**Hand-over after visit: six-wheeled Mars rover prototype with arm**

A university student team needs one rover for a desert contest. It is driven by radio from out of sight, and its arm fetches samples and tools. One is to be built this year.

**Limits**
- Contest class limit: 50 kg, ready to run.
- With the arm folded, at most 1,300 mm long, 900 mm wide and 1,200 mm high, for their doors and van.

**Driving**
- 1 m/s on the flat; slopes of 30 degrees; turning on the spot.
- It must pass over a rock 200 mm high and 250 mm wide between its wheels.
- With any one wheel on a 100 mm rock, the other five should stay on the ground.
- An emergency stop must halt every motion and hold the rover on the slope, while the radio link stays up.

**Arm**
- Carry 5 kg at 300 mm ahead of the front wheels.
- Pick things up from the ground 100 mm ahead of them.
- Grip objects up to 70 mm wide.

**Supply and radio**
- Their charger and bench supplies serve 25.6 V packs. One hour's running per charge.
- Antennas at least 750 mm above the ground; camera views of the terrain and of the hand.

**Surroundings and care**
- Fine dust and sand, air up to 45 °C.
- The team has a saw, a small lathe, a drill press and hand tools. A broken wheel drive or hand must come off as a unit in the field, and single pieces must be replaceable one at a time.

**Our side:** a general prototype shop with machining, sheet metal, welding, printing and electronics, outside firms for casting, moulding, gears and finishing, and the usual catalogue suppliers.

The designer's answer:

**Loads taken from the brief**

I size everything at 50 kg.

- Slope: 50 × 9.81 × sin 30° × 0.125 m / 6 = 5.1 N m a wheel.
- Turning on the spot: a wheel that carries a third of the weight and grips with 0.75 needs 164 N × 0.75 × 0.125 m = 15 N m.
- Bump of 3 g on one bogie: 16.7 kg × 3 × 9.81 = 490 N.
- Arm: 300 mm ahead of the tyres is 0.79 m from the shoulder, so 5 kg asks 39 N m there. The arm's own 8.7 kg, centred at about 0.45 m, adds 38 N m.

**Staying on the ground**

1. **Suspension.** On each side, front and middle wheel share a damped bogie that swings ±25°; the rear wheel has a sprung trailing arm. A full rocker-bogie would load the rear wheels better, but its differential must cross the box, through the electronics, over the lids, or below the floor, where it costs ground clearance. I give up some rear travel instead.

2. **Steering.** The rover skids. Four steered corners need four more motors; at about 0.6 kg each they add 2.4 kg, which the class limit doesn't allow.

3. **Wheel drive.** A 150 W motor with an 81:1 gearhead gives 12 N m, 20 N m peak, and 86 rpm. On 250 mm tyres that is 1.1 m/s. A keyed stub axle in two 6004 bearings takes the wheel's side loads, so the gearhead carries torque only. The spring-applied brake holds 0.4 × 81 = 32 N m.

4. **Legs.** Bogies are 7.94 mm plate of 7075. One M10 screw, drawn to 20 kN, clamps each leg on its axle's 40 mm flange. The joint stays shut to 20 kN × 5.8 mm = 116 N m; the bump gives 490 N × 95.5 mm = 47 N m. Trailing arms are 12.7 mm thick, because a skid turn bends them sideways: 123 N at the ground, 453 mm along the arm from its pivot, gives about 165 MPa at the pivot recess, where 7.94 mm remain.

**A box that opens round a standing arm**

5. **Frame.** The side walls are 6061 channel, 95 mm high and 3.2 mm thick. They take rear pivots, posts and lids directly; a folded box of 1.5 mm sheet would need doublers at each. A cross tube ties each pair of pivots. The arm stands on a 4.76 mm deck with two angle beams, between two lids that lift off separately. The base's flange overlaps the rear beam and ends 10 mm short of the front one, where the deck keeps its full thickness; beside the flange it is pocketed from below to 1.52 mm.

6. **Balance.** The battery sits 212 mm behind the middle. About the bogie pivots, the 41 kg without the arm gives roughly 10 kg m, against 3.1 from the payload and 2.5 from the arm.

**An arm that holds without power**

7. **Joints.** Base, shoulder, elbow and wrist pitch use single-start worms with lead angles under 5°, which hold without brakes. Strain wave units would be lighter at small torques, but the size 17 unit is rated at 27 N m; the shoulder needs nearly three times that, and a brake. I use that unit only at the swivel, where a flat drive fits.

| Joint | Needs, N m | Rated, N m |
|---|---|---|
| Base, on a 10° side slope | 13 | 20 |
| Shoulder | 77 | 85 |
| Elbow | 31 | 42 |
| Wrist pitch | 16 | 18 |
| Swivel, axis level | 20 | 24 |
| Roll, load 80 mm off axis | 4 | 5 |

   The shoulder's motor gives 0.115 N m × 75 × 40 × 0.6 × 0.42 = 87 N m. At the 130 N m peak its worm pushes with 130 / 0.040 = 3.3 kN. Angular contact bearings take this, and two 5 mm dowels pass it to the cheeks at 83 MPa.

8. **Links.** Two 4.76 mm plates with cross blocks make the upper arm. At the first window 77 N m gives about 20 MPa.

9. **Hand.** One worm drives two parallel-link fingers, so the pads stay parallel. The jaws open 80 mm. Each finger gets 4.5 N m on a 45 mm link, or 100 N; 5 kg needs 49 N a side at a friction of 0.5.

**Stop, supply and leads**

10. The stop button breaks one line that feeds the contactor's coil, the wheels' brakes and the gate drivers of the wheel, base and shoulder motors. Computer and radios are fed ahead of the contactor.

11. The battery is 25.6 V, 12 Ah. Wheel leads leave through sealed bulkhead plugs and follow the legs' upper rails. The arm's leads have loops at base, shoulder, elbow and wrist; the roll and grip leads are about 100 mm longer than their longest ways round the wrist.

12. Air enters through foam behind the rear slots, and three 80 mm fans in the front wall blow it out. The masts carry cameras and radios; the rod antenna's foot is 876 mm up.

**Making one**

With one rover, no mould or casting pattern pays.

- Plates are laser-cut. Holes that set a worm's mesh are then milled in one set-up; most others are drilled in a jig. The deck's pockets are milled from below.
- Axles, hubs, sleeves and round housings are turned from bar, so bearing seats and registers share an axis.
- Cross blocks are milled, with straight bores and pockets open to one face.
- Motor and base covers, the shoulder wheel's guard, the arm board's tray and the mast heads are sintered nylon, mostly with walls of 2 to 3.5 mm.
- Side walls, beams, tubes and masts are sawn from stock sections.
- Bought: gearmotors, worms with matched wheels, bearings, tyres, dampers, shocks, battery, switchgear, computer, radios and cameras.

**Assembly and service**

1. Fit the walls with fans, plugs and rear pivots; join them round the cross tube and tie bar.
2. Screw on the loaded floor from below.
3. Hang the bogie pivots, then the legs with their drives, the dampers and the shocks; fit the wheels.
4. Build the deck. The worm wheel is meshed first, the turret's spindle is lowered into it, and the key goes in from below.
5. Add upper arm, forearm and gripper, then masts and lids. Fill the gap round the radio mast with silicone.

For service, the gripper leaves by four screws behind its flange, once its lead is unplugged from the arm board. A wheel drive leaves by four screws in the leg, once its cable tie is cut, its cover peeled off, and its lead freed from the leg and its plug. Front and middle wheel share a plug, which must be opened for this.

**Check against the brief**

- **50 kg: to be weighed.** The budget is 46 kg, but with a front wall of 9.53 mm and a solid deck my tally by groups would be 16.5 + 11.0 + 9.8 + 1.2 + 11.4 = 49.9 kg. So the front wall is 6.35 mm thick like the rear one, which saves 282 cm² × 3.18 mm = 90 cm³, or 0.24 kg, and the deck's pockets save 183 cm² × 3.24 mm = 59 cm³, or 0.16 kg. That makes 49.5 kg. The roll brake, guards and rear shocks named below will add an estimated 0.1, 0.1 and 0.2 kg, and bring it back to 49.9 kg. There is no real margin: whatever the fans' shutters, and a stronger wrist drive if the roll brake asks for one, weigh beyond 0.1 kg more must be saved elsewhere.
- **Size: met**, about 1,140 × 810 × 1,065 mm.
- **1 m/s: met**, 1.1 m/s. **30° slope: met** on torque, 5.1 of 12 N m; grip on sand to be tested.
- **Turning on the spot: to be tested**; 15 N m is above the rated torque and below the peak.
- **Rock between the wheels: met**, 245 mm high and 290 mm wide.
- **100 mm rock under one wheel: missed** for front and middle wheels. They twist the box by 50 mm, which the two rear springs share at 25 mm each; the rear arms have 74 mm of travel, but only 18 mm of it downward, so the rear wheel on that side lifts. **Missed for a rear wheel** too: the other one lifts at 74 mm at the latest. The rear arms need 50 mm each way, half the rock, plus what the box's tilt under the arm takes up, which must be worked out. That asks for longer, softer shocks, on mounts set further apart.
- **Stop and hold: met for the wheels**, 32 N m of brake each; radios stay on. **Missed for the gripper's roll**: it has no brake, and a load off its axis may turn the 660:1 gearhead. That motor needs a spring-applied brake, fed behind the contactor. One that makes the hand 20 mm longer asks (5 + 1.4) kg × 9.81 × 0.02 m = 1.3 N m more of the wrist pitch, or about 17 of its 18 N m, which is too little in hand; a stronger wrist drive or a shorter neck must be worked out with it.
- **5 kg at 300 mm: met for short lifts** with the present hand, as the shoulder needs 77 N m of its 130 N m peak. **To be tested** for steady work: 77 of the rated 85 N m rests on estimates of the arm's weight and the gears' losses. It is open for shoulder, wrist and swivel once the roll brake and the guards make it longer and heavier. **Ground pick-up: met**, about 120 mm ahead with the jaws open and the shoulder at the end of its range. **70 mm objects: met**, 80 mm.
- **25.6 V: met. One hour: to be tested**; 307 Wh allows a mean of about 300 W.
- **Antennas: met**, lowest foot above 800 mm. **Views: met**, two mast cameras and one at the hand. **Radio from out of sight: to be tested** over the contest's distances.
- **Dust: missed at the open gears and the fans' openings.** Elbow, wrist and finger gears lie open to the sand, and can also catch fingers. They need nylon guards, fixed on the worm's side, because the cheeks of elbow and wrist turn with their wheels and must swing clear; the guards' shapes must be worked out over the joints' whole ranges, round encoders and leads. The fans' openings have no filter, and need shutters that keep sand out when the fans stand still; these must be worked out too. **To be tested elsewhere**: the arm board lies open, under a coat of silicone lacquer, which bears its drivers' heat, and a bead of silicone fills the 0.5 mm gap between the mast and its cover.
- **45 °C: met for the elbow and wrist drivers at rated torque.** Held at their limits, the elbow and wrist drivers would reach an estimated 233 and 177 °C, against 150 °C. The 5 kg load asks only about 3.2 A × 31 / 65 = 1.5 A of the elbow, so the arm board allows full current briefly. It then cuts the elbow to 3.2 × 42 / 65 = 2.1 A, or about 45 + 188 × (2.1 / 3.2)² = 126 °C, and the wrist to 1.4 A, or about 45 + 132 × (1.4 / 2.1)² = 104 °C. **To be tested**: how long full current may last before the cut. **Not shown for the box**: how hot its air gets in the sun with all drives working must be worked out, against the limits of battery, computer and drive boards.
- **Units off in the field: met. Single pieces: met for most**, and none needs a mould. A worn tyre must be cut from its bonded rims, and the mast's cover comes off only with the mast out. For a worn tyre, would a spare wheel, ready bonded, do for you?

The model that follows doesn't have the roll brake, the gear guards, the longer rear shocks and the fans' shutters yet. We release it only once all four are in.

design.py (build123d, millimetres) builds the pieces and their assembly, and ends with product, the parts list, where each made piece names the folder of its shop programs. Its other words: bodies: what moves as one, the first standing still; joins: how the copies of a body hold; joints: a tree, each at 0 in the pose drawn; stops: copies that meet at the end of a range; loops: pins that close a linkage; couples: gears, screws, belts and cables; rolls: how it runs on the floor; springs: their two ends; cables: drawn only; order: each copy with the way it comes from, and how far; show: about six seconds of the product at work; along: threaded on before the wire is fixed; yearly: how many are made in a year; spec: the ratings, loads, sizes and flows of such a product; drives: what moves each axis; tools: tool points with their payload; unit: two parts of one bought reducer or screw. Part 1 of 5:

FILE: design.py
"""Six-wheeled Mars rover prototype with a six-axis arm. The front is -X."""

from collections import defaultdict, namedtuple
from math import acos, asin, atan2, cos, degrees, hypot, pi, radians, sin, sqrt, tan

from build123d import *


# ================================================================ sizes
# Stock: inch sheet and plate
LID, SHEET, T3, T5, T6, T8, T10, T13, T16 = 0.91, 1.52, 3.04, 4.76, 6.35, 7.94, 9.53, 12.7, 15.88
PITCH = {2: 0.4, 2.5: 0.45, 3: 0.5, 4: 0.7, 5: 0.8, 6: 1.0, 8: 1.25, 10: 1.5}
CLEARANCE = {2: 2.4, 2.5: 2.9, 3: 3.4, 4: 4.5, 5: 5.5, 6: 6.6, 8: 9.0}
BEARINGS = {"628": (8, 24, 8), "6004": (20, 42, 12), "6005": (25, 47, 12), "6801": (12, 21, 5), "6802": (15, 24, 5), "6804": (20, 32, 7),
            "6901": (12, 24, 6), "7002": (15, 32, 9), "7201": (12, 32, 10)}
dowel_d, dowel_grip = 5, 0.02  # a dowel's hole is reamed this much under its size where it is pressed, and over it where it slides
shim_t = 0.5  # a pack of DIN 988 shims, made up at assembly to anything from 0.1 to 1
EDGE = -0.5  # as a corner of an outline: the lead-in chamfer
NEAR, FAR = SIDES = (-1, 1)

# Box
box_l, box_w, floor_z = 830, 440, 300
wall_h, wall_flange, wall_t = 95.25, 19.05, 3.175
wall_y, wall_z = box_w / 2, floor_z + SHEET
wall_top, wall_inside = wall_z + wall_h, box_w / 2 - wall_t
flange_screw_y = wall_y - 11
corner_screw_z = (325, 387)
fan_size, fan_depth, fan_square, fan_opening, fan_y = 80, 25, 71.5, 74, (-152, 0, 152)
gasket_t, gasket_w, lid_gap, lid_spacer_d = 1.5, 11, 1, 5  # spacers leave the foam squeezed by a third
mast_cover_corner, lid_overlap, mast_cover_screw_x = (54, -148), 8, (-34, 40)
deck_x0, deck_x1, deck_top = -190, -41, wall_top + T5
beam_w, beam_h, beam_ledge, beam_l, beam_screw_x = 25.4, 50.8, 12, 400, 18
floor_screw_x, deck_screw_x, beam_screw_y = (-350, -130, 130, 350), -118, (-130, -75, 75, 130)
beam_lines, shoe_reach, shoe_fixing = (deck_x0 - beam_ledge + beam_screw_x, deck_x1 + beam_ledge - beam_screw_x), 19, 14
front_lid_screw_x, rear_lid_screw_x = (-390, -215), (62, 225, 390)
vent_y, vent_w, vent_h = [-180 + 16 * k for k in range(10)], 8, 56
charge_y, switch_y, stop_y, panel_d = 10, 70, 150, 22
leg_plug_d, leg_plug_places = 20, ((-272, 332), (42, 343))
port_cover_place, port_cover_size, port_cover_screws = (378, 362), (48, 66), ((19, 28), (-19, -8))

# Electrics
battery_x, battery_size, tray_l, tray_lip, strap_w, strap_screw_y, bend_r = 212, (150, 230, 75), 290, 20, 60, 132, 2
standoff_h, board_t, clinch_hole_d = 8, 1.6, 5.4
pad_size, strap_h = (56, 200, 8), battery_size[2] + 5.5  # the strap squeezes the pad by 30 %
drive_board_size, drive_board_holes, plug_pegs = (104, 84), (94, 74), (8, -3)  # the pegs of a Mega-Fit socket
drive_board_places = ((-300, -125), (-300, 125), (35, 75), (35, -75))  # near bogie, far bogie, rear wheels, base and shoulder
drive_plugs = dict(supply=(0, 8), motor_a=(-24, -32), motor_b=(24, -32), bus_in=(-32, 36), bus_out=(-19, 36), encoder_a=(19, 36), encoder_b=(32, 36),
                   run_in=(-8.75, 36), run_out=(-6.25, 36))
arm_plugs = dict(supply=(26, -23), bus=(-33, -25), elbow_encoder=(-21, -25), wrist_encoder=(-9, -25), elbow=(-33, 25), wrist=(-22, 25), swivel=(-9, 25), roll=(8, 25), grip=(28, 25))
Unit = namedtuple("Unit", "size place screws")
computer = Unit((110, 100, 34), (-300, 0), ((-45, -40), (45, -40), (45, 40), (-45, 40)))
converter_12 = Unit((74, 64, 24), (-110, -140), ((-28, 0), (28, 0)))
converter_5 = Unit((60, 44, 20), (-110, 140), ((-22, 0), (22, 0)))
fuse_block = Unit((120, 44, 30), (190, -174), ((-50, 0), (50, 0)))
contactor = Unit((44, 60, 52), (350, -80), ((0, -22), (0, 22)))
main_fuse = Unit((26, 70, 24), (312, 150), ((0, -26), (0, 26)))

# Wheels; y is the distance from the rover's middle
tyre_r, tyre_w, tyre_y, lug_h, lug_w, lugs, carcass_t = 125, 150, 330, 9, 13, 16, 3.5
foam_d, foam_t, foam_rings, foam_holes, foam_hole_d = 212, 20, 6, 10, 41
rim_r, bead_r, rim_half, rim_flange_t, rim_wall, rim_disc_t = 55, 47, 68, 4, 2, 4
rim_circle, hub_spigot_d, hub_face_y = 48, 28, 376
leg_y = 234.5
leg_face_y = leg_y + T8
wheel_motor_y, gearhead_d, gearhead_l, wheel_motor_d, wheel_motor_l, gearhead_circle = 312, 52, 66, 48, 92, 40  # the motor with its brake
sleeve_flange_d, sleeve_circle, sleeve_spigot_d, sleeve_end_d, sleeve_wall = 76, 65, 55, 70, 5
housing_circle, wheel_bearing_y, hub_y, axle_end_d = 61, 323, 360, 16
cover_d, cover_end_y, cover_slot = 55, 150, 7

# Suspension
bogie_x, bogie_z, bogie_half = -272, 261, 202
bogie_drop, bogie_swing = bogie_z - tyre_r, 25
hanger_w, hanger_up, hanger_down, hanger_r, hanger_screws = 74, 137, 45, 12, (38, 20, 114)
trailing_x, trailing_z, rear_x, trailing_t, trailing_recess_d = 98, 377, 366, T13, 41
trailing_l = hypot(rear_x - trailing_x, trailing_z - tyre_r)
trailing_slope = degrees(atan2(trailing_z - tyre_r, rear_x - trailing_x))
pivot_d, bush_d, bush_flange_d, bush_flange_t, bush_l = 16, 20, 26, 1.5, 15
pivot_flange_d, pivot_flange_t = 40, 5
leg_screw_d, leg_washer = 10, (10.5, 30, 0, 2.5)
boss_d, boss_flange_d, boss_circle, boss_y0, boss_y1 = 28.3, 50, 38, 172, wall_y + T8
tube_d, tube_wall, tube_l, tie_d = 31.75, 1.6, 427, 15.875
tube_screw_y, tube_screw_angles = 193, (45, 135)
washer_d, washer_t = 24, 4.5
buffer_d, buffer_h, buffer_r, buffer_angle = 16, 17, 48, -15
strut_y, eye_w, eye_d, eye_bore, eye_ring_w, eye_ball_d = 258, 12, 22, 12, 9, 18
damper_post, damper_pin, damper_offset = (-177, 372), (44, -30), 22
damper_d, damper_body, damper_rod_d, damper_l = 22, (72, 238), 10, 304
clamp_w, clamp_l, clamp_ear = 30, 25.4, 46
shock_top, shock_lever, shock_post_d, shock_post_circle = (318, 378), 150, 36, 29
spring_d, spring_wire, spring_turns, spring_seats = 40, 4, 6, (54, 128)

# Worm stages: Z runs along the worm toward its motor, X toward the wheel
Worm = namedtuple("Worm", "module d teeth face half hub_l hub_d bore pin", defaults=(15, 17, 18, 12, 4))  # face: of the wheel; half: of the worm's thread
base_worm, shoulder_worm, elbow_worm = Worm(1.5, 22, 40, 14), Worm(2, 24, 40, 20), Worm(1.5, 22, 40, 16)
wrist_worm, finger_worm = Worm(1.5, 22, 30, 14, 11, 8), Worm(1.5, 18, 20, 12, 10, 6, 12, 8, 3)
centres = lambda w: (w.d + w.module * w.teeth) / 2
worm_pin_z = lambda w: -w.half - w.hub_l / 2
worm_gap, worm_journal_d = base_worm.half + base_worm.hub_l, BEARINGS["7002"][0]
Locknut = namedtuple("Locknut", "d outer face h pitch", defaults=(9, 1))
worm_nut, wrist_nut, thrust_ring = Locknut(17, 28, 24), Locknut(worm_journal_d, 25, 20), (15.1, 20, 0, 2)
block_w, block_half, block_bore, block_screw_x = 46, 28, 26, 10
motor_square, motor_flange_t, motor_shaft_d, motor_shaft_l = 37, 4, 8, 25
wrist_motor_gap, middle_block_f, motor_passage = 62, 50, 38
wrist_bearing_z, mount_l, mount_dowels = (35, 57), 56, ((0, -22), (0, 22))

# Base and turret
base_x, base_flange_d, base_flange_t, base_circle, base_d, base_h, base_cover_d = -105, 124, 5.5, 110, 62, 52, 95
base_bearing_span, thrust_z, thrust_h, spindle_flange_d, spindle_flange_t, spindle_circle = 44, 48, 11, 56, 7, 44
wheel_hub_d, joint_shaft_d, shoulder_spigot_d = 32, 20, 30
turret_z = deck_top + thrust_z + thrust_h + spindle_flange_t
cheek_drop = T13 + worm_gap
shoulder_z = turret_z + T10 + cheek_drop
cheek_r, turret_back, shoulder_circle, shoulder_hub_d, shoulder_ring_t = 35, 32, 40, 52, 3
turret_cheek_t = 9  # faced, so that the bearings' ledges don't follow the plate's thickness
turret_front = centres(shoulder_worm) + block_w / 2
arm_plug_places, plug_outlet = ((-84, -88), (-80, -126)), (-24, 26)

# Upper arm: X runs up the arm, Y forward
upper_lean, upper_half, upper_w = 21, 60, 56
upper_inside = upper_half - T5
elbow_s, elbow_t, upper_block_s = 450, 38, 240
upper_windows, upper_window_w = ((42, 104), (118, 175), (189, 232), (278, 333), (347, 394)), 34
tie_places, top_tie, tie_hole_d, bundle_d, wheel_lead_d = ((182, -12), (268, -12), (340, -12)), (478, 16), 4.8, 14, 6.5

# Forearm: X runs down the forearm, -Y forward
fore_lean, fore_inside, fore_back, fore_front, fore_top = 18.5, 61, 47, 105, -86
wrist_f, wrist_g = 174, 37
wrist_worm_g = wrist_g + centres(wrist_worm)
fore_screw_g, yoke_screw_y, yoke_half, yoke_cheek_f = (58, 94), 30, 37, (58, 74, 90)
Pivot = namedtuple("Pivot", "bearing hub_half hub_d cheek_t circle screw boss_r spacer_d bore dowel ear_angle")
elbow_pivot, wrist_pivot = Pivot("6802", 12, 46, T10, 34, 4, 23, 17.5, 25, (5, 40), 45), Pivot("6801", 10, 36, T8, 29, 3, 19, 14.5, 22, (4, 35), -45)
axle_relief = 0.7  # each end of an arm's axle stays this far inside its stack, so that the washers clamp it with thin plates and bearings too
arm_tray_size, arm_tray_place, arm_tray_foot, arm_board_size, arm_board_holes = (104, 68, 15), (156, 94), 3.5, (98, 62), (88, 52)

# Hand: X runs forward along the gripper from the swivel, Z up
hand_dip, pitch_a, pitch_n = 7, 75, 50
swivel_d, swivel_top, swivel_bottom, swivel_room_d, lid_circle, drum_d = 92, 29, 2, 78, 85, 98
servo_d, servo_h, servo_cap_d, servo_cap_h, servo_circle, servo_pilot_d = 66, 22, 18, 16, 50, 20
reducer_d, reducer_h, reducer_ring_h, reducer_circle, reducer_output_d, reducer_bore, swivel_circle = 80, 18.5, 14, 74, 60, 42, 51  # a size 17 strain wave unit
hand_top, hand_w, cap_d, cap_bottom = -20, 44, 30, -42
hand_bottom = hand_top - T6
roll_a0, roll_a1, roll_top, roll_motor_square, retainer_square = 116, 148, 22, 27, 32
neck_d, flange_a, flange_d, flange_t, flange_circle, tool_pilot_d, tool_pilot_h = 28, 191, 46, 6, 37, 27, 2
grip_block_l, grip_half, grip_block_half, nose_l = 33, 19, 24, 11
crank_a, idler_a, idler_y, link_l, link_w, link_shut, jaws_open = 242, 227, 41, 45, 13, -10, 56
nose_a = crank_a + finger_worm.half + finger_worm.hub_l + shim_t
crank_y, finger_pin_d, finger_flat, finger_half = centres(finger_worm), 8, 6, 22.2
blade_a0, tip_a0, tip_a1, blade_h, tongue_y = 294, 318, 336, 56, 8
camera_a, camera_drop, camera_d = 112, 54, 30

# Masts
mast_d, mast_wall = 34.925, 1.6
radio_mast, radio_mast_z, mast_screws, mast_block_z = (-6, -183), (356, 872), (28, 27, 373), (351, 393)
mast_block_w, head_h, head_w, head_turn = 44, 100, 42, -39
nav_mast, nav_mast_z, foot_h, foot_circle, nav_head_h = (-76, 163), (430, 1005), 60, 50, 95
mast_cameras = ((672, -150), (752, -70))  # height, bearing
mast_tie_z, tie_bearing, grommet_d, lid_grommet, modem_hole_z = (450, 696), -60, 9, (28, -192), 755


# ================================================================ outlines and holes
def polar(r, angle):
    return r * cos(radians(angle)), r * sin(radians(angle))


def ring(count, d, start=0):
    return [polar(d / 2, start + 360 * k / count) for k in range(count)]


def grid(dx, dy, x=0, y=0):
    return [(x + i * dx / 2, y + j * dy / 2) for i in (-1, 1) for j in (-1, 1)]


def level(points, z):
    return [(x, y, z) for x, y in points]


def outline(corners, plane=Plane.XY):
    """A closed outline through corners (x, y) or (x, y, r): r > 0 rounds the corner, r < 0 chamfers it."""
    points, stops = [Vector(c[0], c[1]) for c in corners], []
    for k, p in enumerate(points):
        r = corners[k][2] if len(corners[k]) > 2 else 0
        a, b = (points[k - 1] - p).normalized(), (points[(k + 1) % len(points)] - p).normalized()
        half = acos(max(-1, min(1, a.dot(b)))) / 2
        back = r / tan(half) if r > 0 else -r
        stops.append((p + a * back, p + (a + b).normalized() * (r / sin(half) - r) if r > 0 else None, p + b * back))
    with BuildSketch(plane) as sketch:
        with BuildLine():
            for (start, middle, end), following in zip(stops, stops[1:] + stops[:1]):
                if middle is not None:
                    ThreePointArc(start, middle, end)
                elif (end - start).length > 1e-6:
                    Line(start, end)
                if (following[0] - end).length > 1e-6:
                    Line(end, following[0])
        make_face()
    return sketch.sketch


def belt(circles):
    """The outline that runs anticlockwise round circles (x, y, r); it passes outside those with r < 0, and r = 0 is a corner."""
    normals = [atan2(b[1] - a[1], b[0] - a[0]) - acos((a[2] - b[2]) / hypot(b[0] - a[0], b[1] - a[1])) for a, b in zip(circles, circles[1:] + circles[:1])]
    on = lambda c, angle: (c[0] + c[2] * cos(angle), c[1] + c[2] * sin(angle))
    with BuildSketch() as sketch:
        with BuildLine():
            for k, c in enumerate(circles):
                come, leave = normals[k - 1], normals[k]
                sweep = (leave - come) % (2 * pi) if c[2] > 0 else -((come - leave) % (2 * pi))
                if c[2]:
                    ThreePointArc(on(c, come), on(c, come + sweep / 2), on(c, leave))
                Line(on(c, leave), on(circles[(k + 1) % len(circles)], leave))
        make_face()
    return sketch.sketch


def section(profile):
    """The half section (r, z) of a round piece."""
    return outline(profile, Plane.XZ)


def bushing(inner, outer, z0, z1, edge=0):
    return [(inner / 2, z0, edge), (outer / 2, z0, edge), (outer / 2, z1, edge), (inner / 2, z1, edge)]


UP, DOWN = (0, 0, 1), (0, 0, -1)
BASE, TOP = (Align.CENTER, Align.CENTER, Align.MIN), (Align.CENTER, Align.CENTER, Align.MAX)
# kind: "clear" passes a screw of size d, "tap" is tapped through, "blind" is tapped to depth, "ream" and "drill" are d across; "pin" is reamed and "well" drilled to depth
Holes = namedtuple("Holes", "kind d points depth way sink", defaults=(DOWN, False))


def mouths(holes):
    return [Plane(p, z_dir=-Vector(holes.way)).location for p in holes.points]


def hole_profile(h):
    """Half section of a hole: threads at their major diameter, blind ones drilled three pitches on, ISO 10642 countersinks."""
    r = (CLEARANCE[h.d] if h.kind == "clear" else h.d) / 2
    mouth = [(0, 0), (r, 0)]
    if h.sink:
        mouth = [(0, 0), (1.12 * h.d, 0), (r, r - 1.12 * h.d)]
    if h.kind != "blind":
        return mouth + [(r, -h.depth), (0, -h.depth - (h.kind in ("pin", "well")) * r / tan(radians(59)))]
    core, deep = (h.d - PITCH[h.d]) / 2, h.depth + 3 * PITCH[h.d]
    return mouth + [(r, -h.depth), (core, -h.depth), (core, -deep), (0, -deep - core / tan(radians(59)))]


def drill(table):
    """Cuts a table of holes into the piece that is being built."""
    for holes in table.values():
        with BuildPart(mode=Mode.PRIVATE) as hole:
            revolve(section(hole_profile(holes)), Axis.Z)
        with Locations(*mouths(holes)):
            add(hole.part, mode=Mode.SUBTRACT)


def both_ends(kind, d, points, half, depth):
    """The same holes (x, z) in both faces y = -half and y = half."""
    return {name: Holes(kind, d, [(x, side * half, z) for x, z in points], depth, (0, -side, 0)) for name, side in (("minus", -1), ("plus", 1))}


def dowel_holes(points, t, way=DOWN, d=dowel_d):
    """Sliding holes through a plate of thickness t."""
    return Holes("ream", d + dowel_grip, points, t, way)


Key = namedtuple("Key", "w l depth form", defaults=("A",))  # DIN 6885, square; depth: of its seat in the shaft; form A has round ends, B straight ones, AB one of each


def keyseat(key, shaft_d, z, turn=0):
    """Cuts the seat of a key into a shaft along Z, on the side that lies at the angle turn from +X."""
    with BuildSketch(Plane.YZ.offset(shaft_d / 2 - key.depth), mode=Mode.PRIVATE) as seat:
        with Locations((0, z)):
            SlotOverall(key.l, key.w, rotation=90)
    extrude(seat.sketch.rotate(Axis.Z, turn), amount=key.depth + 1, mode=Mode.SUBTRACT)


def keyway_reach(key, bore):
    return bore / 2 + key.w - key.depth + 0.3


def keyway(key, bore, z0, z1, twin=False):
    """Cuts the keyway into the +X side of a bore along Z; its twin lies opposite."""
    with Locations((0, 0, z0)):
        with PolarLocations(0, 1 + twin):
            Box(keyway_reach(key, bore), key.w, z1 - z0, align=(Align.MIN, Align.CENTER, Align.MIN), mode=Mode.SUBTRACT)


def relief_hole(d, z, shaft_d):
    """A cross hole in which the slotting tool of a blind keyway runs out and drops its chip."""
    return Holes("drill", d, [(shaft_d / 2, 0, z)], shaft_d / 2, (-1, 0, 0))


servo_key, grip_key, worm_key, roll_key, motor_key, hub_key = Key(2, 6, 1.2), Key(2, 8, 1.2), Key(3, 18, 1.8), Key(3, 20, 1.8), Key(4, 25, 2.5), Key(5, 22, 3)
joint_key, shoulder_key, shoulder_hub_key = Key(6, 28, 3.5, "AB"), Key(6, 45, 3.5), Key(6, 18, 3.5, "B")


# ================================================================ box
flange_screws, trailing_screws = ring(4, boss_circle, 45), [polar(20, angle) for angle in (30, 150, 210, 330)]
shock_post_screws = ring(4, shock_post_circle, 45)


def side_wall_holes(side):
    web = lambda kind, d, places, **more: Holes(kind, d, [(x, 0, z - wall_z) for x, z in places], wall_t, (0, -side, 0), **more)
    flange = lambda d, xs, z, way, kind="tap", **more: Holes(kind, d, [(x, side * (flange_screw_y - wall_y), z) for x in xs], wall_t, way, **more)
    around = lambda x, z, pattern: [(x + u, z + v) for u, v in pattern]
    table = dict(
        corners=web("clear", 3, [(x, z) for x in (T6 / 2 - box_l / 2, box_l / 2 - T6 / 2) for z in corner_screw_z], sink=True),
        hanger=web("clear", 6, grid(*hanger_screws[:2], bogie_x, bogie_z + hanger_screws[2])),
        flanges=web("clear", 4, around(*damper_post, flange_screws) + around(trailing_x, trailing_z, trailing_screws)),
        boss=web("drill", boss_d + 0.2, [(trailing_x, trailing_z)]),
        shock=web("clear", 8, [shock_top]),
        shock_post=web("tap", 3, around(*shock_top, shock_post_screws)),
        plugs=web("drill", leg_plug_d + 0.5, leg_plug_places),
        floor=flange(3, floor_screw_x, 0, UP),
        lids=flange(3, front_lid_screw_x + rear_lid_screw_x + mast_cover_screw_x * (side == NEAR), wall_h, DOWN),
        deck=flange(clinch_hole_d, [deck_screw_x], wall_h, DOWN, "drill"),
        beams=flange(4, beam_lines, wall_h, DOWN, "clear"),
        shoes=flange(3, (beam_lines[0] + shoe_fixing, beam_lines[1] - shoe_fixing), wall_h, DOWN, "clear", sink=True))
    if side == NEAR:
        table["mast"] = web("clear", 5, grid(*mast_screws[:2], radio_mast[0], mast_screws[2]))
        table["port"] = web("drill", leg_plug_d + 0.5, [port_cover_place])  # a spare way for an instrument's plug
        table["port_cover"] = web("tap", 3, around(*port_cover_place, port_cover_screws))
    return table


def wall_channel(side):
    toes = [(0, 0), (wall_flange, 0), (wall_flange, wall_t), (wall_t, wall_t)]
    return [(-side * y, z) for y, z in toes + [(y, wall_h - z) for y, z in reversed(toes)]]


def side_wall(side):
    with BuildPart() as wall:
        extrude(outline(wall_channel(side), Plane.YZ), amount=box_l / 2, both=True)
        drill(side_wall_holes(side))
    return wall.part


def make_near_wall():
    return side_wall(NEAR)


def make_far_wall():
    return side_wall(FAR)


port_cover_holes = dict(wall=Holes("clear", 3, level(port_cover_screws, LID), LID))


def port_cover_blank():
    with BuildSketch() as blank:
        RectangleRounded(*port_cover_size, 1)
    return blank.sketch


def make_port_cover():
    with BuildPart() as cover:
        extrude(port_cover_blank(), amount=LID)
        drill(port_cover_holes)
    return cover.part


end_screw_y = (-76, 76)


def end_wall_outline():
    """It fills the channels, and is notched for their flanges."""
    notch_y, notch_z = wall_y - wall_flange - 0.3, wall_t + 0.3
    right = [(notch_y, 0), (notch_y, notch_z), (wall_inside, notch_z), (wall_inside, wall_h - notch_z), (notch_y, wall_h - notch_z), (notch_y, wall_h)]
    return outline(right + [(-y, z) for y, z in reversed(right)])


def end_wall_holes(t):
    ends = {name: Holes("blind", 3, [(side * wall_inside, z - wall_z, t / 2) for z in corner_screw_z], 8, (-side, 0, 0)) for name, side in (("left", -1), ("right", 1))}
    return dict(ends, floor=Holes("blind", 3, [(y, 0, t / 2) for y in end_screw_y], 8, (0, 1, 0)),
                lid=Holes("blind", 3, [(y, wall_h, t / 2) for y in end_screw_y], 6, (0, -1, 0)))


front_wall_holes = dict(end_wall_holes(T6), fans=Holes("clear", 4, level([p for y in fan_y for p in grid(fan_square, fan_square, y, wall_h / 2)], T6), T6, sink=True))
rear_wall_holes = end_wall_holes(T6)


def front_wall_blank():
    with BuildSketch() as blank:
        add(end_wall_outline())
        with Locations(*[(y, wall_h / 2) for y in fan_y]):
            Circle(fan_opening / 2, mode=Mode.SUBTRACT)
    return blank.sketch


def make_front_wall():
    with BuildPart() as wall:
        extrude(front_wall_blank(), amount=T6, dir=UP)
        drill(front_wall_holes)
    return wall.part


guard_slot, guard_pitch = 4.5, 6
fan_guard_holes = dict(fan=Holes("clear", 4, level(grid(fan_square, fan_square), LID), LID))


def fan_guard_blank():
    with BuildSketch() as blank:
        RectangleRounded(fan_size, fan_size, 4)
        for k in range(-5, 6):
            with Locations((0, k * guard_pitch)):
                SlotOverall(round(2 * sqrt((fan_opening / 2) ** 2 - (k * guard_pitch) ** 2)) - 2, guard_slot, mode=Mode.SUBTRACT)
    return blank.sketch


def make_fan_guard():
    with BuildPart() as guard:
        extrude(fan_guard_blank(), amount=LID)
        drill(fan_guard_holes)
    return guard.part


def rear_wall_blank():
    with BuildSketch() as blank:
        add(end_wall_outline())
        with Locations(*[(y, wall_h / 2) for y in vent_y]):
            SlotOverall(vent_h, vent_w, rotation=90, mode=Mode.SUBTRACT)
        with Locations(*[(y, wall_h / 2) for y in (charge_y, switch_y, stop_y)]):
            Circle(panel_d / 2 + 0.25, mode=Mode.SUBTRACT)
    return blank.sketch


def make_rear_wall():
    with BuildPart() as wall:
        extrude(rear_wall_blank(), amount=T6, dir=UP)
        drill(rear_wall_holes)
    return wall.part


filter_size = (170, 72, 8)


def filter_blank():
    with BuildSketch() as blank:
        RectangleRounded(*filter_size[:2], 4)
    return blank.sketch


def make_air_filter():
    with BuildPart() as mat:
        extrude(filter_blank(), amount=filter_size[2])
    return mat.part


floor_units = (computer, converter_12, converter_5, fuse_block, contactor, main_fuse)
standoff_places = [p for x, y in drive_board_places for p in grid(*drive_board_holes, x, y)]
strap_screws = grid(strap_w / 2, 2 * strap_screw_y)
floor_holes = dict(
    walls=Holes("clear", 3, level([(x, side * flange_screw_y) for x in floor_screw_x for side in SIDES], 0), SHEET, UP),
    ends=Holes("clear", 3, level([(x, y) for x in (T6 / 2 - box_l / 2, box_l / 2 - T6 / 2) for y in end_screw_y], 0), SHEET, UP),
    units=Holes("clear", 4, [(u.place[0] + x, u.place[1] + y, 0) for u in floor_units for x, y in u.screws], SHEET, UP),
    standoffs=Holes("drill", 4.2, level(standoff_places, 0), SHEET, UP),
    nuts=Holes("drill", clinch_hole_d, [(battery_x + x, y, 0) for x, y in strap_screws], SHEET, UP))


def floor_blank():
    with BuildSketch() as blank:
        RectangleRounded(box_l, box_w, 1)
    return blank.sketch


def make_floor():
    with BuildPart() as floor:
        extrude(floor_blank(), amount=SHEET)
        drill(floor_holes)
    return floor.part


# The lids lie on gaskets, each from an end wall to the ledge of a deck beam
Lid = namedtuple("Lid", "x0 x1 screws ends notch")
ledge_screw_x = (deck_x0 - beam_ledge / 2, deck_x1 + beam_ledge / 2)
front_lid = Lid(-box_l / 2, deck_x0 - 0.5, front_lid_screw_x, (T6 / 2 - box_l / 2, ledge_screw_x[0]), False)
rear_lid = Lid(deck_x1 + 0.5, box_l / 2, rear_lid_screw_x, (ledge_screw_x[1], box_l / 2 - T6 / 2), True)
lid_middle = lambda lid: (lid.x0 + lid.x1) / 2


def lid_screw_places(lid):
    places = [(x, side * flange_screw_y) for x in lid.screws for side in SIDES] + [(x, y) for x in lid.ends for y in end_screw_y]
    return [(x - lid_middle(lid), y) for x, y in places]


def lid_holes(lid):
    return dict(walls=Holes("clear", 3, level(lid_screw_places(lid), LID), LID))


def lid_outline(lid, overlap):
    """The rear lid leaves out the radio mast's corner, so that it lifts off with the mast standing."""
    with BuildSketch() as blank:
        RectangleRounded(lid.x1 - lid.x0, box_w, 1)
        if lid.notch:
            with Locations((mast_cover_corner[0] - overlap - lid_middle(lid), mast_cover_corner[1] - overlap)):
                Rectangle(box_w, box_w, align=Align.MAX, mode=Mode.SUBTRACT)
    return blank.sketch


def lid_blank(lid):
    return lid_outline(lid, lid_overlap)


def gasket_blank(lid):
    with BuildSketch() as blank:
        add(lid_outline(lid, 0))
        RectangleRounded(lid.x1 - lid.x0 - 2 * gasket_w, box_w - 2 * wall_flange, 4, mode=Mode.SUBTRACT)
        with Locations(*lid_screw_places(lid)):
            Circle(lid_spacer_d / 2, mode=Mode.SUBTRACT)
    return blank.sketch


mast_cover_holes = dict(wall=Holes("clear", 3, [(x, -flange_screw_y, LID) for x in mast_cover_screw_x], LID))


def mast_cover_blank():
    """It has the product's X and Y."""
    x, y = mast_cover_corner
    with BuildSketch() as blank:
        add(outline([(rear_lid.x0, -wall_y, 1), (x, -wall_y, 1), (x, y, 1), (rear_lid.x0, y, 1)]))
        with Locations(radio_mast):
            Circle(mast_d / 2 + 0.5, mode=Mode.SUBTRACT)
        with Locations(lid_grommet):
            Circle(grommet_d / 2, mode=Mode.SUBTRACT)
    return blank.sketch


def make_mast_cover():
    with BuildPart() as cover:
        extrude(mast_cover_blank(), amount=LID, dir=UP)
        drill(mast_cover_holes)
    return cover.part


def make_front_lid():
    with BuildPart() as lid:
        extrude(lid_blank(front_lid), amount=LID)
        drill(lid_holes(front_lid))
    return lid.part


def make_rear_lid():
    with BuildPart() as lid:
        extrude(lid_blank(rear_lid), amount=LID)
        drill(lid_holes(rear_lid))
    return lid.part


def make_front_gasket():
    with BuildPart() as gasket:
        extrude(gasket_blank(front_lid), amount=gasket_t)
    return gasket.part


def make_rear_gasket():
    with BuildPart() as gasket:
        extrude(gasket_blank(rear_lid), amount=gasket_t)
    return gasket.part


# The deck's origin is the arm's base axis
deck_bore, encoder_ears, base_dowels = 42, 60, ring(2, base_circle)
block_middles = (worm_gap + T16 / 2, -worm_gap - T13 / 2)  # of the motor block and the end block, along the worm
deck_holes = dict(
    walls=Holes("clear", 4, [(deck_screw_x - base_x, side * flange_screw_y, T5) for side in SIDES], T5),
    shoes=Holes("clear", 4, [(x - base_x, side * y, T5) for x in beam_lines for side in SIDES for y in (flange_screw_y, flange_screw_y - shoe_reach)], T5),
    beams=Holes("clear", 4, [(x - base_x, y, T5) for x in beam_lines for y in beam_screw_y], T5),
    blocks=Holes("clear", 5, [(x - centres(base_worm), y, T5) for x in (-block_screw_x, block_screw_x) for y in block_middles], T5, sink=True),
    block_dowels=dowel_holes([(-centres(base_worm), y, T5) for y in block_middles], T5),
    base_dowels=Holes("ream", dowel_d - dowel_grip, level(base_dowels, T5), T5),
    base=Holes("tap", 4, level(ring(6, base_circle, 30), T5), T5),
    encoder=Holes("tap", 3, level(ring(2, encoder_ears, 60), T5), T5),
    foot=Holes("clear", 4, [(nav_mast[0] - base_x + x, nav_mast[1] + y, 0) for x, y in ring(4, foot_circle, 45)], T5, UP, sink=True))


def deck_blank():
    with BuildSketch() as blank:
        with Locations(((deck_x0 + deck_x1) / 2 - base_x, 0)):
            RectangleRounded(deck_x1 - deck_x0, box_w, 2)
        Circle(deck_bore / 2, mode=Mode.SUBTRACT)
        with Locations(*[(x - base_x, y) for x, y in arm_plug_places]):
            Circle(panel_d / 2 + 0.25, mode=Mode.SUBTRACT)
        with Locations((nav_mast[0] - base_x, nav_mast[1])):
            Circle(grommet_d / 2, mode=Mode.SUBTRACT)
    return blank.sketch


# Pockets (x0, x1, y0, y1) in the deck's underside, clear of base, beams, plugs and mast foot; they leave a skin as thick as the floor
deck_pockets = ((-64, -6, -192, -72), (-64, -6, 72, 192), (0, 46, -192, -148), (0, 46, 72, 126))


def deck_pocket_outlines():
    with BuildSketch() as pockets:
        for x0, x1, y0, y1 in deck_pockets:
            with Locations(((x0 + x1) / 2, (y0 + y1) / 2)):
                RectangleRounded(x1 - x0, y1 - y0, 6)
    return pockets.sketch


def make_deck():
    with BuildPart() as deck:
        extrude(deck_blank(), amount=T5)
        extrude(deck_pocket_outlines(), amount=T5 - SHEET, mode=Mode.SUBTRACT)
        drill(deck_holes)
    return deck.part


beam_holes = dict(deck=Holes("drill", clinch_hole_d, [(y, 0, beam_screw_x) for y in beam_screw_y], wall_t, (0, 1, 0)),
                  shoes=Holes("clear", 4, [(side * (flange_screw_y - shoe_reach), 0, beam_screw_x) for side in SIDES], wall_t, (0, 1, 0)),
                  lid=Holes("tap", 3, [(y, 0, beam_ledge / 2) for y in end_screw_y], wall_t, (0, 1, 0)))


def make_deck_beam():
    with BuildPart() as beam:
        extrude(outline([(0, 0), (beam_h, 0), (beam_h, wall_t), (wall_t, wall_t), (wall_t, beam_w), (0, beam_w)], Plane.YZ), amount=beam_l / 2, both=True)
        drill(beam_holes)
    return beam.part


# A shoe lies under a wall's flange and reaches under a beam's end, along its Y; the deck's screws clamp both to it
shoe_half = 7
shoe_holes = dict(deck=Holes("tap", 4, [(0, 0, T3), (0, shoe_reach, T3)], T3), wall=Holes("tap", 3, [(shoe_fixing, 0, T3)], T3))


def shoe_blank():
    toe, heel = shoe_reach + shoe_half, shoe_fixing + shoe_half
    return outline([(-shoe_half, -shoe_half, 2), (heel, -shoe_half, 2), (heel, shoe_half, 2), (shoe_half, toe, 2), (-shoe_half, toe, 2)])


def make_beam_shoe():
    with BuildPart() as shoe:
        extrude(shoe_blank(), amount=T3, dir=UP)
        drill(shoe_holes)
    return shoe.part


tray_inside, strap_inside = battery_size[0] / 2 + 0.3, battery_size[1] / 2 + 0.3
tray_holes = dict(screws=Holes("clear", 4, level(strap_screws, SHEET), SHEET))


def tray_window():
    with BuildSketch() as window:
        RectangleRounded(battery_size[0] - 36, battery_size[1] - 36, 10)
    return window.sketch


def make_battery_tray():
    half = [(tray_inside + SHEET, 0, bend_r + SHEET), (tray_inside + SHEET, tray_lip, 0), (tray_inside, tray_lip, 0), (tray_inside, SHEET, bend_r)]
    with BuildPart() as tray:
        extrude(outline(half + [(-x, z, r) for x, z, r in reversed(half)], Plane.XZ), amount=tray_l / 2, both=True)
        extrude(tray_window(), amount=SHEET, mode=Mode.SUBTRACT)
        drill(tray_holes)
    return tray.part


def make_battery_strap():
    h, outer = strap_h, bend_r + SHEET
    half = [(strap_inside, h, bend_r), (strap_inside, 0, outer), (tray_l / 2, 0, 0), (tray_l / 2, SHEET, 0), (strap_inside + SHEET, SHEET, bend_r), (strap_inside + SHEET, h + SHEET, outer)]
    with BuildPart() as strap:
        extrude(outline(half + [(-y, z, r) for y, z, r in reversed(half)], Plane.YZ), amount=strap_w / 2, both=True)
        drill(tray_holes)
    return strap.part


def pad_blank():
    with BuildSketch() as blank:
        RectangleRounded(*pad_size[:2], 4)
    return blank.sketch


def make_battery_pad():
    with BuildPart() as pad:
        extrude(pad_blank(), amount=pad_size[2])
    return pad.part


def board_holes(pattern):
    return dict(screws=Holes("drill", 3.2, level(grid(*pattern), board_t), board_t))


def make_drive_board():
    with BuildPart() as board:
        Box(*drive_board_size, board_t, align=BASE)
        drill(board_holes(drive_board_holes))
        pegs = [(x + side * plug_pegs[0], y + plug_pegs[1]) for x, y in (drive_plugs["motor_a"], drive_plugs["motor_b"]) for side in (-1, 1)]
        drill(dict(pegs=Holes("drill", 3, level(pegs, board_t), board_t)))
    return board.part


def make_arm_board():
    with BuildPart() as board:
        Box(*arm_board_size, board_t, align=BASE)
        drill(board_holes(arm_board_holes))
    return board.part


# ================================================================ suspension
hanger_places, seat_play = grid(*hanger_screws[:2], 0, hanger_screws[2]), 0.5
hanger_holes = dict(wall=Holes("clear", 6, level(hanger_places, T8), T8), boss=Holes("clear", 4, level(flange_screws, T8), T8, sink=True),
                    spigot=Holes("drill", boss_d + 0.2, [(0, 0, T8)], T8))


def hanger_blank():
    with BuildSketch() as blank:
        with Locations((0, (hanger_up - hanger_down) / 2)):
            RectangleRounded(hanger_w, hanger_up + hanger_down, hanger_r)
        with Locations((0, leg_plug_places[0][1] - bogie_z - 7)):
            RectangleRounded(30, 46, 8, mode=Mode.SUBTRACT)
        for side in SIDES:  # the seats in which the buffers land squarely at the ends of the swing
            end = buffer_angle - bogie_swing + degrees(seat_play / buffer_r)
            with BuildLine(mode=Mode.PRIVATE) as path:
                CenterArc((0, 0), buffer_r, 90 - side * (90 - end), -side * end)
            SlotArc(path.wire(), buffer_d + 2 * seat_play, mode=Mode.SUBTRACT)
    return blank.sketch


def make_hanger():
    with BuildPart() as hanger:
        extrude(hanger_blank(), amount=T8)
        drill(hanger_holes)
    return hanger.part


nut_plate_holes = dict(hanger=Holes("tap", 6, level(grid(*hanger_screws[:2]), T6), T6))


def nut_plate_blank():
    with BuildSketch() as blank:
        RectangleRounded(hanger_screws[0] + 18, hanger_screws[1] + 16, 4)
    return blank.sketch


def make_nut_plate():
    with BuildPart() as plate:
        extrude(nut_plate_blank(), amount=T6)
        drill(nut_plate_holes)
    return plate.part


# Both bosses have Z pointing outward, and 0 at the side wall's outer face
boss_in, boss_out = boss_y0 - wall_y, boss_y1 - wall_y
boss_bore = [(bush_d / 2, boss_out, EDGE), (bush_d / 2, boss_in, EDGE), (boss_d / 2, boss_in, EDGE)]
bogie_boss_profile = boss_bore + [(boss_d / 2, -6), (boss_flange_d / 2, -6, EDGE), (boss_flange_d / 2, 0, EDGE), (boss_d / 2, 0), (boss_d / 2, boss_out, EDGE)]
trailing_flange_t = 7
trailing_boss_profile = boss_bore + [(boss_d / 2, 0), (boss_flange_d / 2, 0, EDGE), (boss_flange_d / 2, trailing_flange_t, EDGE), (boss_d / 2, trailing_flange_t), (boss_d / 2, boss_out, EDGE)]


def tube_screws(kind, d, wall, zs):
    """Two screws through a cross tube draw each boss against the tube's wall, between the bushes."""
    return {f"tube {angle}": Holes(kind, 4, [(*polar(d / 2, angle), z) for z in zs], wall + 0.5, (*polar(-1, angle), 0)) for angle in tube_screw_angles}


boss_threads = tube_screws("tap", boss_d, (boss_d - bush_d) / 2, [tube_screw_y - wall_y])
bogie_boss_holes = dict(boss_threads, hanger=Holes("tap", 4, level(flange_screws, 0), 6))
trailing_boss_holes = dict(boss_threads, wall=Holes("tap", 4, level(trailing_screws, 0), trailing_flange_t, UP))  # screwed on from inside the box


def make_bogie_boss():
    with BuildPart() as boss:
        revolve(section(bogie_boss_profile), Axis.Z)
        drill(bogie_boss_holes)
    return boss.part


def make_trailing_boss():
    with BuildPart() as boss:
        revolve(section(trailing_boss_profile), Axis.Z)
        drill(trailing_boss_holes)
    return boss.part


bush_profile = [(pivot_d / 2, -bush_l, EDGE), (bush_d / 2 + 0.03, -bush_l, EDGE), (bush_d / 2 + 0.03, 0), (bush_flange_d / 2, 0), (bush_flange_d / 2, bush_flange_t), (pivot_d / 2, bush_flange_t, EDGE)]


def make_pivot_bush():
    with BuildPart() as bush:
        revolve(section(bush_profile), Axis.Z)
    return bush.part


# The pivot axle has 0 at the leg's inner face. An M10 screw of grade 10.9, drawn to 20 kN, clamps the leg on its flange: the joint stays shut to 116 N m
pivot_end, pivot_journal_r = boss_y0 - bush_flange_t - 0.1 - leg_y, pivot_d / 2 - 0.1  # room for the nylon to close and swell
pivot_axle_profile = [(0, pivot_end), (pivot_journal_r, pivot_end, EDGE), (pivot_journal_r, -pivot_flange_t, 0.4), (pivot_flange_d / 2, -pivot_flange_t, EDGE), (pivot_flange_d / 2, 0),
                      (pivot_d / 2 - 0.01, 0), (pivot_d / 2 - 0.01, T8 - axle_relief, EDGE), (0, T8 - axle_relief)]
end_threads = lambda z0, z1, d=6, depth=14: dict(inner=Holes("blind", d, [(0, 0, z0)], depth, UP), outer=Holes("blind", d, [(0, 0, z1)], depth))
pivot_axle_holes = dict(end_threads(pivot_end, 0), outer=Holes("blind", leg_screw_d, [(0, 0, T8 - axle_relief)], 20))


def make_pivot_axle():
    with BuildPart() as axle:
        revolve(section(pivot_axle_profile), Axis.Z)
        drill(pivot_axle_holes)
    return axle.part


end_washer_profile = [(0, 0), (washer_d / 2, 0), (washer_d / 2, washer_t, -1), (0, washer_t)]
end_washer_holes = dict(screw=Holes("clear", 6, [(0, 0, washer_t)], washer_t, sink=True))


def make_end_washer():
    with BuildPart() as washer:
        revolve(section(end_washer_profile), Axis.Z)
        drill(end_washer_holes)
    return washer.part


cross_tube_holes = tube_screws("clear", tube_d, tube_wall, (-tube_screw_y, tube_screw_y))


def make_cross_tube():
    with BuildPart() as tube:
        revolve(section(bushing(tube_d - 2 * tube_wall, tube_d, -tube_l / 2, tube_l / 2)), Axis.Z)
        drill(cross_tube_holes)
    return tube.part


tie_bar_holes = end_threads(-wall_inside, wall_inside, 8, 20)


def make_tie_bar():
    with BuildPart() as bar:
        Cylinder(tie_d / 2, 2 * wall_inside)
        drill(tie_bar_holes)
    return bar.part


bogie_slope = degrees(atan2(bogie_drop, bogie_half))
bogie_wheels = [(side * bogie_half, -bogie_drop) for side in SIDES]
bogie_buffers = [polar(buffer_r, angle) for angle in (180 - buffer_angle, buffer_angle)]
sleeve_screws = ring(4, sleeve_circle, 45)


bogie_tie_r, trailing_tie_r, tie_above = 140, 249, 11  # the leads run along the legs' upper rails
bogie_ties = [(side * x, y) for side in SIDES for x, y in [polar(hypot(bogie_tie_r, tie_above), degrees(atan2(tie_above, bogie_tie_r)) - bogie_slope)]]
trailing_recess = trailing_t - T8  # the arm takes its axle's flange, and sits on it as the bogie does


def leg_holes(t, wheels, eye, ties):
    return dict(pivot=Holes("ream", pivot_d, [(0, 0, t)], t), eye=Holes("tap", 8, [(*eye, t)], t), ties=Holes("drill", tie_hole_d, level(ties, t), t),
                sleeves=Holes("clear", 4, [(x + u, y + v, t) for x, y in wheels for u, v in sleeve_screws], t))


bogie_holes = dict(leg_holes(T8, bogie_wheels, damper_pin, bogie_ties), buffers=Holes("tap", 8, level(bogie_buffers, T8), T8))
trailing_holes = leg_holes(trailing_t, [(trailing_l, 0)], (shock_lever, 0), [(trailing_tie_r, side * tie_above) for side in SIDES])


def bogie_blank():
    hub_r, foot_r, crotch_r = 28, 17, 40
    with BuildSketch() as blank:
        add(belt([(0, 0, hub_r), (*bogie_wheels[0], foot_r), (0, -crotch_r - 42, -crotch_r), (*bogie_wheels[1], foot_r)]))
        with Locations(*bogie_wheels):
            Circle(sleeve_flange_d / 2)
            Circle(sleeve_spigot_d / 2 + 0.1, mode=Mode.SUBTRACT)
        for angle in (-bogie_slope, 180 + bogie_slope):
            for start, end, w in ((80, 132, 22), (148, 198, 18)):
                with Locations(polar((start + end) / 2, angle)):
                    SlotOverall(end - start, w, rotation=angle, mode=Mode.SUBTRACT)
        with Locations((-damper_pin[0] + 2, damper_pin[1] - 3)):
            Circle(8, mode=Mode.SUBTRACT)
    return blank.sketch


def make_bogie():
    with BuildPart() as bogie:
        extrude(bogie_blank(), amount=T8, dir=UP)
        drill(bogie_holes)
    return bogie.part


def trailing_blank():
    with BuildSketch() as blank:
        add(belt([(0, 0, 24), (trailing_l, 0, 17)]))
        with Locations((trailing_l, 0)):
            Circle(sleeve_flange_d / 2)
            Circle(sleeve_spigot_d / 2 + 0.1, mode=Mode.SUBTRACT)
        for start, end, w in ((30, 132, 24), (168, 241, 22), (257, 322, 19)):
            with Locations(((start + end) / 2, 0)):
                SlotOverall(end - start, w, mode=Mode.SUBTRACT)
    return blank.sketch


def make_trailing_arm():
    """Its inner face is z = 0."""
    with BuildPart() as arm:
        extrude(trailing_blank(), amount=trailing_t, dir=UP)
        Cylinder(trailing_recess_d / 2, trailing_recess, align=BASE, mode=Mode.SUBTRACT)
        drill(trailing_holes)
    return arm.part


def eye_journal(face_y):
    """The end of a sleeve or post that starts at face_y: the journal in a damper's or shock's eye, bored for M8."""
    start, end = strut_y - eye_w / 2 - 0.1 - face_y, strut_y + eye_w / 2 + 0.1 - face_y
    return [(8, start), (eye_bore / 2 - 0.03, start), (eye_bore / 2 - 0.03, end, EDGE), (4.1, end), (4.1, 0)]


eye_sleeve_profile = [(8, 0, EDGE)] + eye_journal(leg_face_y)
shock_post_profile = [(shock_post_d / 2, 0, EDGE), (shock_post_d / 2, 5, EDGE), (11, 5), (11, 22), (8, 27)] + eye_journal(wall_y)
shock_post_holes = dict(wall=Holes("clear", 3, level(shock_post_screws, 5), 5))


def make_eye_sleeve():
    with BuildPart() as sleeve:
        revolve(section(eye_sleeve_profile), Axis.Z)
    return sleeve.part


def make_shock_post():
    with BuildPart() as post:
        revolve(section(shock_post_profile), Axis.Z)
        drill(shock_post_holes)
    return post.part


post_shoulder, post_end, post_journal_d = strut_y - clamp_w / 2 - 0.1 - wall_y, strut_y + clamp_w / 2 + 0.1 - wall_y, 12
damper_post_profile = [(0, 0), (boss_flange_d / 2, 0, EDGE), (boss_flange_d / 2, 5, EDGE), (13, 5), (13, post_shoulder, EDGE),
                       (post_journal_d / 2 - 0.03, post_shoulder), (post_journal_d / 2 - 0.03, post_end, EDGE), (0, post_end)]
damper_post_holes = dict(wall=Holes("clear", 4, level(flange_screws, 5), 5, sink=True), end=Holes("blind", 6, [(0, 0, post_end)], 13.5))


def make_damper_post():
    with BuildPart() as post:
        revolve(section(damper_post_profile), Axis.Z)
        drill(damper_post_holes)
    return post.part


# The clamp's Z is the damper's axis; its pivot runs along Y
clamp_slit, clamp_ear_half, clamp_screw_x = 1.6, 9, 18
clamp_holes = dict(pivot=Holes("ream", post_journal_d + 2, [(-damper_offset, clamp_w / 2, clamp_l / 2)], clamp_w, (0, -1, 0)),
                   thread=Holes("tap", 4, [(clamp_screw_x, clamp_ear_half, clamp_l / 2)], 2 * clamp_ear_half, (0, -1, 0)),
                   screw=Holes("clear", 4, [(clamp_screw_x, clamp_ear_half, clamp_l / 2)], clamp_ear_half, (0, -1, 0)))


def clamp_outline():
    half = [(-damper_offset - 11, clamp_w / 2, 3), (7, clamp_w / 2, 8), (13, clamp_ear_half, 7), (clamp_ear - damper_offset, clamp_ear_half, 2)]
    return outline(half + [(x, -y, r) for x, y, r in reversed(half)])

def make_damper_clamp():
    with BuildPart() as clamp:
        extrude(clamp_outline(), amount=clamp_l, dir=UP)
        Cylinder(damper_d / 2, clamp_l, align=BASE, mode=Mode.SUBTRACT)
        Box(clamp_ear, clamp_slit, clamp_l, align=(Align.MIN, Align.CENTER, Align.MIN), mode=Mode.SUBTRACT)
        drill(clamp_holes)
    return clamp.part


# ================================================================ wheels: Z points outward along the axle
# The sleeve has 0 at the leg's outer face
sleeve_floor, sleeve_end = wheel_motor_y - leg_face_y, wheel_motor_y + sleeve_wall - leg_face_y
sleeve_waist, register_d, register_h, gearhead_pilot_d = (7, sleeve_end - 14, 57), 52, 2, 26
sleeve_profile = [(gearhead_d / 2 + 0.2, -3), (sleeve_spigot_d / 2, -3, EDGE), (sleeve_spigot_d / 2, 0), (sleeve_flange_d / 2, 0, EDGE), (sleeve_flange_d / 2, sleeve_waist[0]),
                  (sleeve_waist[2] / 2, sleeve_waist[0]), (sleeve_waist[2] / 2, sleeve_waist[1]), (sleeve_end_d / 2, sleeve_waist[1]), (sleeve_end_d / 2, sleeve_end - register_h, EDGE),
                  (register_d / 2 - 0.02, sleeve_end - register_h), (register_d / 2 - 0.02, sleeve_end), (gearhead_pilot_d / 2, sleeve_end),
                  (gearhead_pilot_d / 2, sleeve_floor, EDGE), (gearhead_d / 2 + 0.2, sleeve_floor)]
housing_screws = ring(4, housing_circle, 45)
sleeve_holes = dict(leg=Holes("tap", 4, level(sleeve_screws, 0), sleeve_waist[0], UP), motor=Holes("clear", 5, level(ring(4, gearhead_circle), sleeve_end), sleeve_wall, sink=True),
                    housing=Holes("blind", 4, level(housing_screws, sleeve_end - register_h), 8))


def make_motor_sleeve():
    with BuildPart() as sleeve:
        revolve(section(sleeve_profile), Axis.Z)
        drill(sleeve_holes)
    return sleeve.part


# The bearing housing, the axle and the gearmotor have 0 at the gearhead's face
bearing_z = wheel_bearing_y - wheel_motor_y
bearing_end, seal_d, seal_w, housing_end, housing_start = bearing_z + 2 * BEARINGS["6004"][2], 37, 7, 44, sleeve_wall - register_h
seat_r = BEARINGS["6004"][1] / 2
bearing_housing_profile = [(register_d / 2, housing_start, EDGE), (sleeve_end_d / 2, housing_start, EDGE), (sleeve_end_d / 2, housing_start + 6, EDGE), (25, housing_start + 6),
                           (25, housing_end, -1), (seal_d / 2, housing_end, EDGE), (seal_d / 2, bearing_end), (seat_r, bearing_end), (seat_r, bearing_z), (22.25, bearing_z),
                           (22.25, bearing_z - 2), (seat_r, bearing_z - 2), (seat_r, sleeve_wall + 0.2, EDGE), (register_d / 2, sleeve_wall + 0.2)]
bearing_housing_holes = dict(sleeve=Holes("clear", 4, level(housing_screws, housing_start + 6), 6))


def make_bearing_housing():
    with BuildPart() as housing:
        revolve(section(bearing_housing_profile), Axis.Z)
        drill(bearing_housing_holes)
    return housing.part


axle_start, axle_shoulder, hub_l, wheel_shaft_d, wheel_shaft_l = 6.5, hub_y - wheel_motor_y, 28, 12, 30
axle_end, hub_key_z, track_bore, track_d = axle_shoulder + hub_l - 0.5, axle_shoulder + hub_l / 2, 22, 26  # the seal runs on a hardened ring, IR 22 x 26 x 13
wheel_axle_profile = [(0, wheel_shaft_l + 4), (wheel_shaft_d / 2, wheel_shaft_l + 4), (wheel_shaft_d / 2, axle_start, EDGE), (10, axle_start, EDGE), (10, bearing_z - 1.5), (9.5, bearing_z - 1.5),
                      (9.5, bearing_z), (10, bearing_z), (10, bearing_end), (track_bore / 2 + 0.01, bearing_end), (track_bore / 2 + 0.01, axle_shoulder, EDGE), (axle_end_d / 2 - 0.01, axle_shoulder),
                      (axle_end_d / 2 - 0.01, axle_end, EDGE), (0, axle_end)]
axle_keyway = (axle_start, wheel_shaft_l + 1)
wheel_axle_holes = dict(end=Holes("blind", 6, [(0, 0, axle_end)], 14), relief=relief_hole(5, axle_keyway[1], BEARINGS["6004"][0]))


def make_wheel_axle():
    with BuildPart() as axle:
        revolve(section(wheel_axle_profile), Axis.Z)
        keyway(motor_key, wheel_shaft_d, *axle_keyway)
        keyseat(hub_key, axle_end_d, hub_key_z)
        drill(wheel_axle_holes)
    return axle.part


# The hub and both halves of the rim have 0 at the hub's face
hub_start, rim_screws = hub_y - hub_face_y, ring(4, rim_circle, 45)
hub_profile = [(axle_end_d / 2, hub_start, EDGE), (14, hub_start, EDGE), (14, -8), (31, -8, EDGE), (31, 0, EDGE), (hub_spigot_d / 2 - 0.03, 0),
               (hub_spigot_d / 2 - 0.03, hub_start + hub_l, EDGE), (axle_end_d / 2, hub_start + hub_l, EDGE)]
hub_holes = dict(rim=Holes("tap", 6, level(rim_screws, 0), 8))


def make_wheel_hub():
    with BuildPart() as hub:
        revolve(section(hub_profile), Axis.Z)
        keyway(hub_key, axle_end_d, hub_start, hub_start + hub_l)
        drill(hub_holes)
    return hub.part


rim_in, rim_out = tyre_y - rim_half - hub_face_y, tyre_y + rim_half - hub_face_y
inner_rim_profile = [(hub_spigot_d / 2, 0, EDGE), (bead_r - rim_wall, 0), (bead_r - rim_wall, rim_in, -1), (rim_r, rim_in, 1.5), (rim_r, rim_in + rim_flange_t),
                     (bead_r, rim_in + rim_flange_t), (bead_r, rim_disc_t, -1), (hub_spigot_d / 2, rim_disc_t)]
outer_rim_profile = [(hub_spigot_d / 2, rim_disc_t, EDGE), (bead_r, rim_disc_t, -1), (bead_r, rim_out - rim_flange_t), (rim_r, rim_out - rim_flange_t), (rim_r, rim_out, 2.5),
                     (bead_r - 1.5, rim_out, 3), (bead_r - 5, 2 * rim_disc_t, 7), (hub_spigot_d / 2, 2 * rim_disc_t)]
inner_rim_holes = dict(hub=Holes("clear", 6, level(rim_screws, rim_disc_t), rim_disc_t))
outer_rim_holes = dict(hub=Holes("clear", 6, level(rim_screws, 2 * rim_disc_t), rim_disc_t))


def make_inner_rim():
    with BuildPart() as rim:
        revolve(section(inner_rim_profile), Axis.Z)
        drill(inner_rim_holes)
    return rim.part


def make_outer_rim():
    with BuildPart() as rim:
        revolve(section(outer_rim_profile), Axis.Z)
        drill(outer_rim_holes)
    return rim.part


cover_l, cover_lead_z, cover_tie_z = leg_y - cover_end_y, 54, 73


def make_motor_cover():
    """0 is its closed end; the slot for the motor's lead is open to the mouth."""
    bore = wheel_motor_d / 2 + 0.12
    with BuildPart() as cover:
        revolve(section([(0, 0), (cover_d / 2 - 1, 0, 3), (cover_d / 2 - 1, 28), (cover_d / 2, 29), (cover_d / 2, cover_l - 20), (cover_d / 2 + 1, cover_l - 19),
                         (cover_d / 2 + 1, cover_l), (bore, cover_l, -1), (bore, 2.5), (0, 2.5)]), Axis.Z)
        with BuildSketch(Plane.XZ):
            SlotCenterPoint((0, cover_l), (0, cover_lead_z), cover_slot)
        extrude(amount=-cover_d, mode=Mode.SUBTRACT)
    return cover.part


def tyre_body(crown_r, half_w, bead_half, inner_r):
    """Half section of a round-shouldered tyre."""
    half = [(inner_r, bead_half, 0), (rim_r + 2, bead_half, 0), (73, half_w + 1, 20), (crown_r - 9, half_w - 2, 23), (crown_r, 18, 50)]
    return half + [(r, -z, c) for r, z, c in reversed(half)]


def make_tyre():
    bead_half = rim_half - rim_flange_t
    with BuildPart() as lug:
        revolve(section(tyre_body(tyre_r, tyre_w / 2, bead_half, bead_r)), Axis.Z)
        bar = [(-34, -8), (-34 + lug_w, -12), (14, 40), (18, tyre_w / 2 + 2), (18 - lug_w - 3, tyre_w / 2 + 2), (2, 44)]
        extrude(outline(bar, Plane.YZ.offset(tyre_r - 36)), amount=40, dir=(1, 0, 0), mode=Mode.INTERSECT)
    with BuildPart() as tyre:
        revolve(section(tyre_body(tyre_r - lug_h, tyre_w / 2 - 2, bead_half, bead_r + 0.1)), Axis.Z)
        add([(lug.part.mirror(Plane.XY) if k % 2 else lug.part).rotate(Axis.Z, 180 * k / lugs).mirror(Plane.XZ) for k in range(2 * lugs)])
        revolve(section(tyre_body(tyre_r - lug_h - carcass_t, tyre_w / 2 - 2 - carcass_t, foam_rings * foam_t / 2, bead_r)), Axis.Z, mode=Mode.SUBTRACT)
    return tyre.part


def foam_blank():
    with BuildSketch() as blank:
        Circle(foam_d / 2)
        Circle(bead_r + 0.2, mode=Mode.SUBTRACT)
        with PolarLocations((foam_d / 2 + bead_r) / 2, foam_holes):
            Circle(foam_hole_d / 2, mode=Mode.SUBTRACT)
    return blank.sketch


def make_foam_ring():
    with BuildPart() as foam:
        extrude(foam_blank(), amount=foam_t)
    return foam.part


# ================================================================ worm stages
# A worm's shaft has a socket for its gearmotor's keyed shaft; the keyway ends in a cross hole
WormShaft = namedtuple("WormShaft", "worm outside socket_d key relief_d relief_z")  # outside: its corners from the worm's end up to the socket's mouth
shaft_top, collar_d = lambda s: s.outside[-1][1], lambda s: 2 * max(c[0] for c in s.outside if c[1] <= s.relief_z)


def worm_shaft_profile(s):
    floor = s.relief_z - s.relief_d / 2 - 0.2
    return [(0, s.outside[0][1])] + s.outside + [(s.socket_d / 2, shaft_top(s), EDGE), (s.socket_d / 2, floor), (0, floor)]


def worm_shaft_holes(s):
    return dict(pin=Holes("ream", s.worm.pin, [(0, s.worm.bore / 2, worm_pin_z(s.worm))], s.worm.bore, (0, -1, 0)), relief=relief_hole(s.relief_d, s.relief_z, collar_d(s)))


def worm_seat(w, end):
    return [(w.bore / 2, end, EDGE), (w.bore / 2, w.half)]


# Base, shoulder and elbow: the lock nut stands inside the motor's bearing, and spreads the pair until it has no play
worm_nut_z, journal_r = worm_gap - thrust_ring[3] - worm_nut.h, worm_journal_d / 2
short_thread = (worm_nut_z + worm_nut.h - 1, worm_nut_z)
short_shaft = WormShaft(base_worm, worm_seat(base_worm, -worm_gap - BEARINGS["7201"][2]) + [
    (7.7, base_worm.half, -0.3), (7.7, short_thread[1]), (worm_nut.d / 2, short_thread[1], EDGE), (worm_nut.d / 2, short_thread[0], -0.7), (journal_r, short_thread[0]),
    (journal_r, worm_gap + BEARINGS["7002"][2] + 2, EDGE)], motor_shaft_d, worm_key, 4, 18)
# Wrist: the worm is overhung on two bearings set back to back, their load centres 42 apart; the lock nut on the shaft's end draws them together
wrist_nut_z = wrist_bearing_z[1] + BEARINGS["7002"][2]
long_thread = (wrist_nut_z + wrist_nut.h, wrist_nut_z - 2)
long_shaft = WormShaft(wrist_worm, worm_seat(wrist_worm, -wrist_worm.half - wrist_worm.hub_l) + [
    (10, wrist_worm.half, EDGE), (10, wrist_bearing_z[0], -0.3), (journal_r, wrist_bearing_z[0]), (journal_r, long_thread[0], -0.7)], motor_shaft_d, worm_key, 4, 52)


def worm_shaft(s):
    with BuildPart() as shaft:
        revolve(section(worm_shaft_profile(s)), Axis.Z)
        keyway(s.key, s.socket_d, s.relief_z, shaft_top(s))
        drill(worm_shaft_holes(s))
    return shaft.part
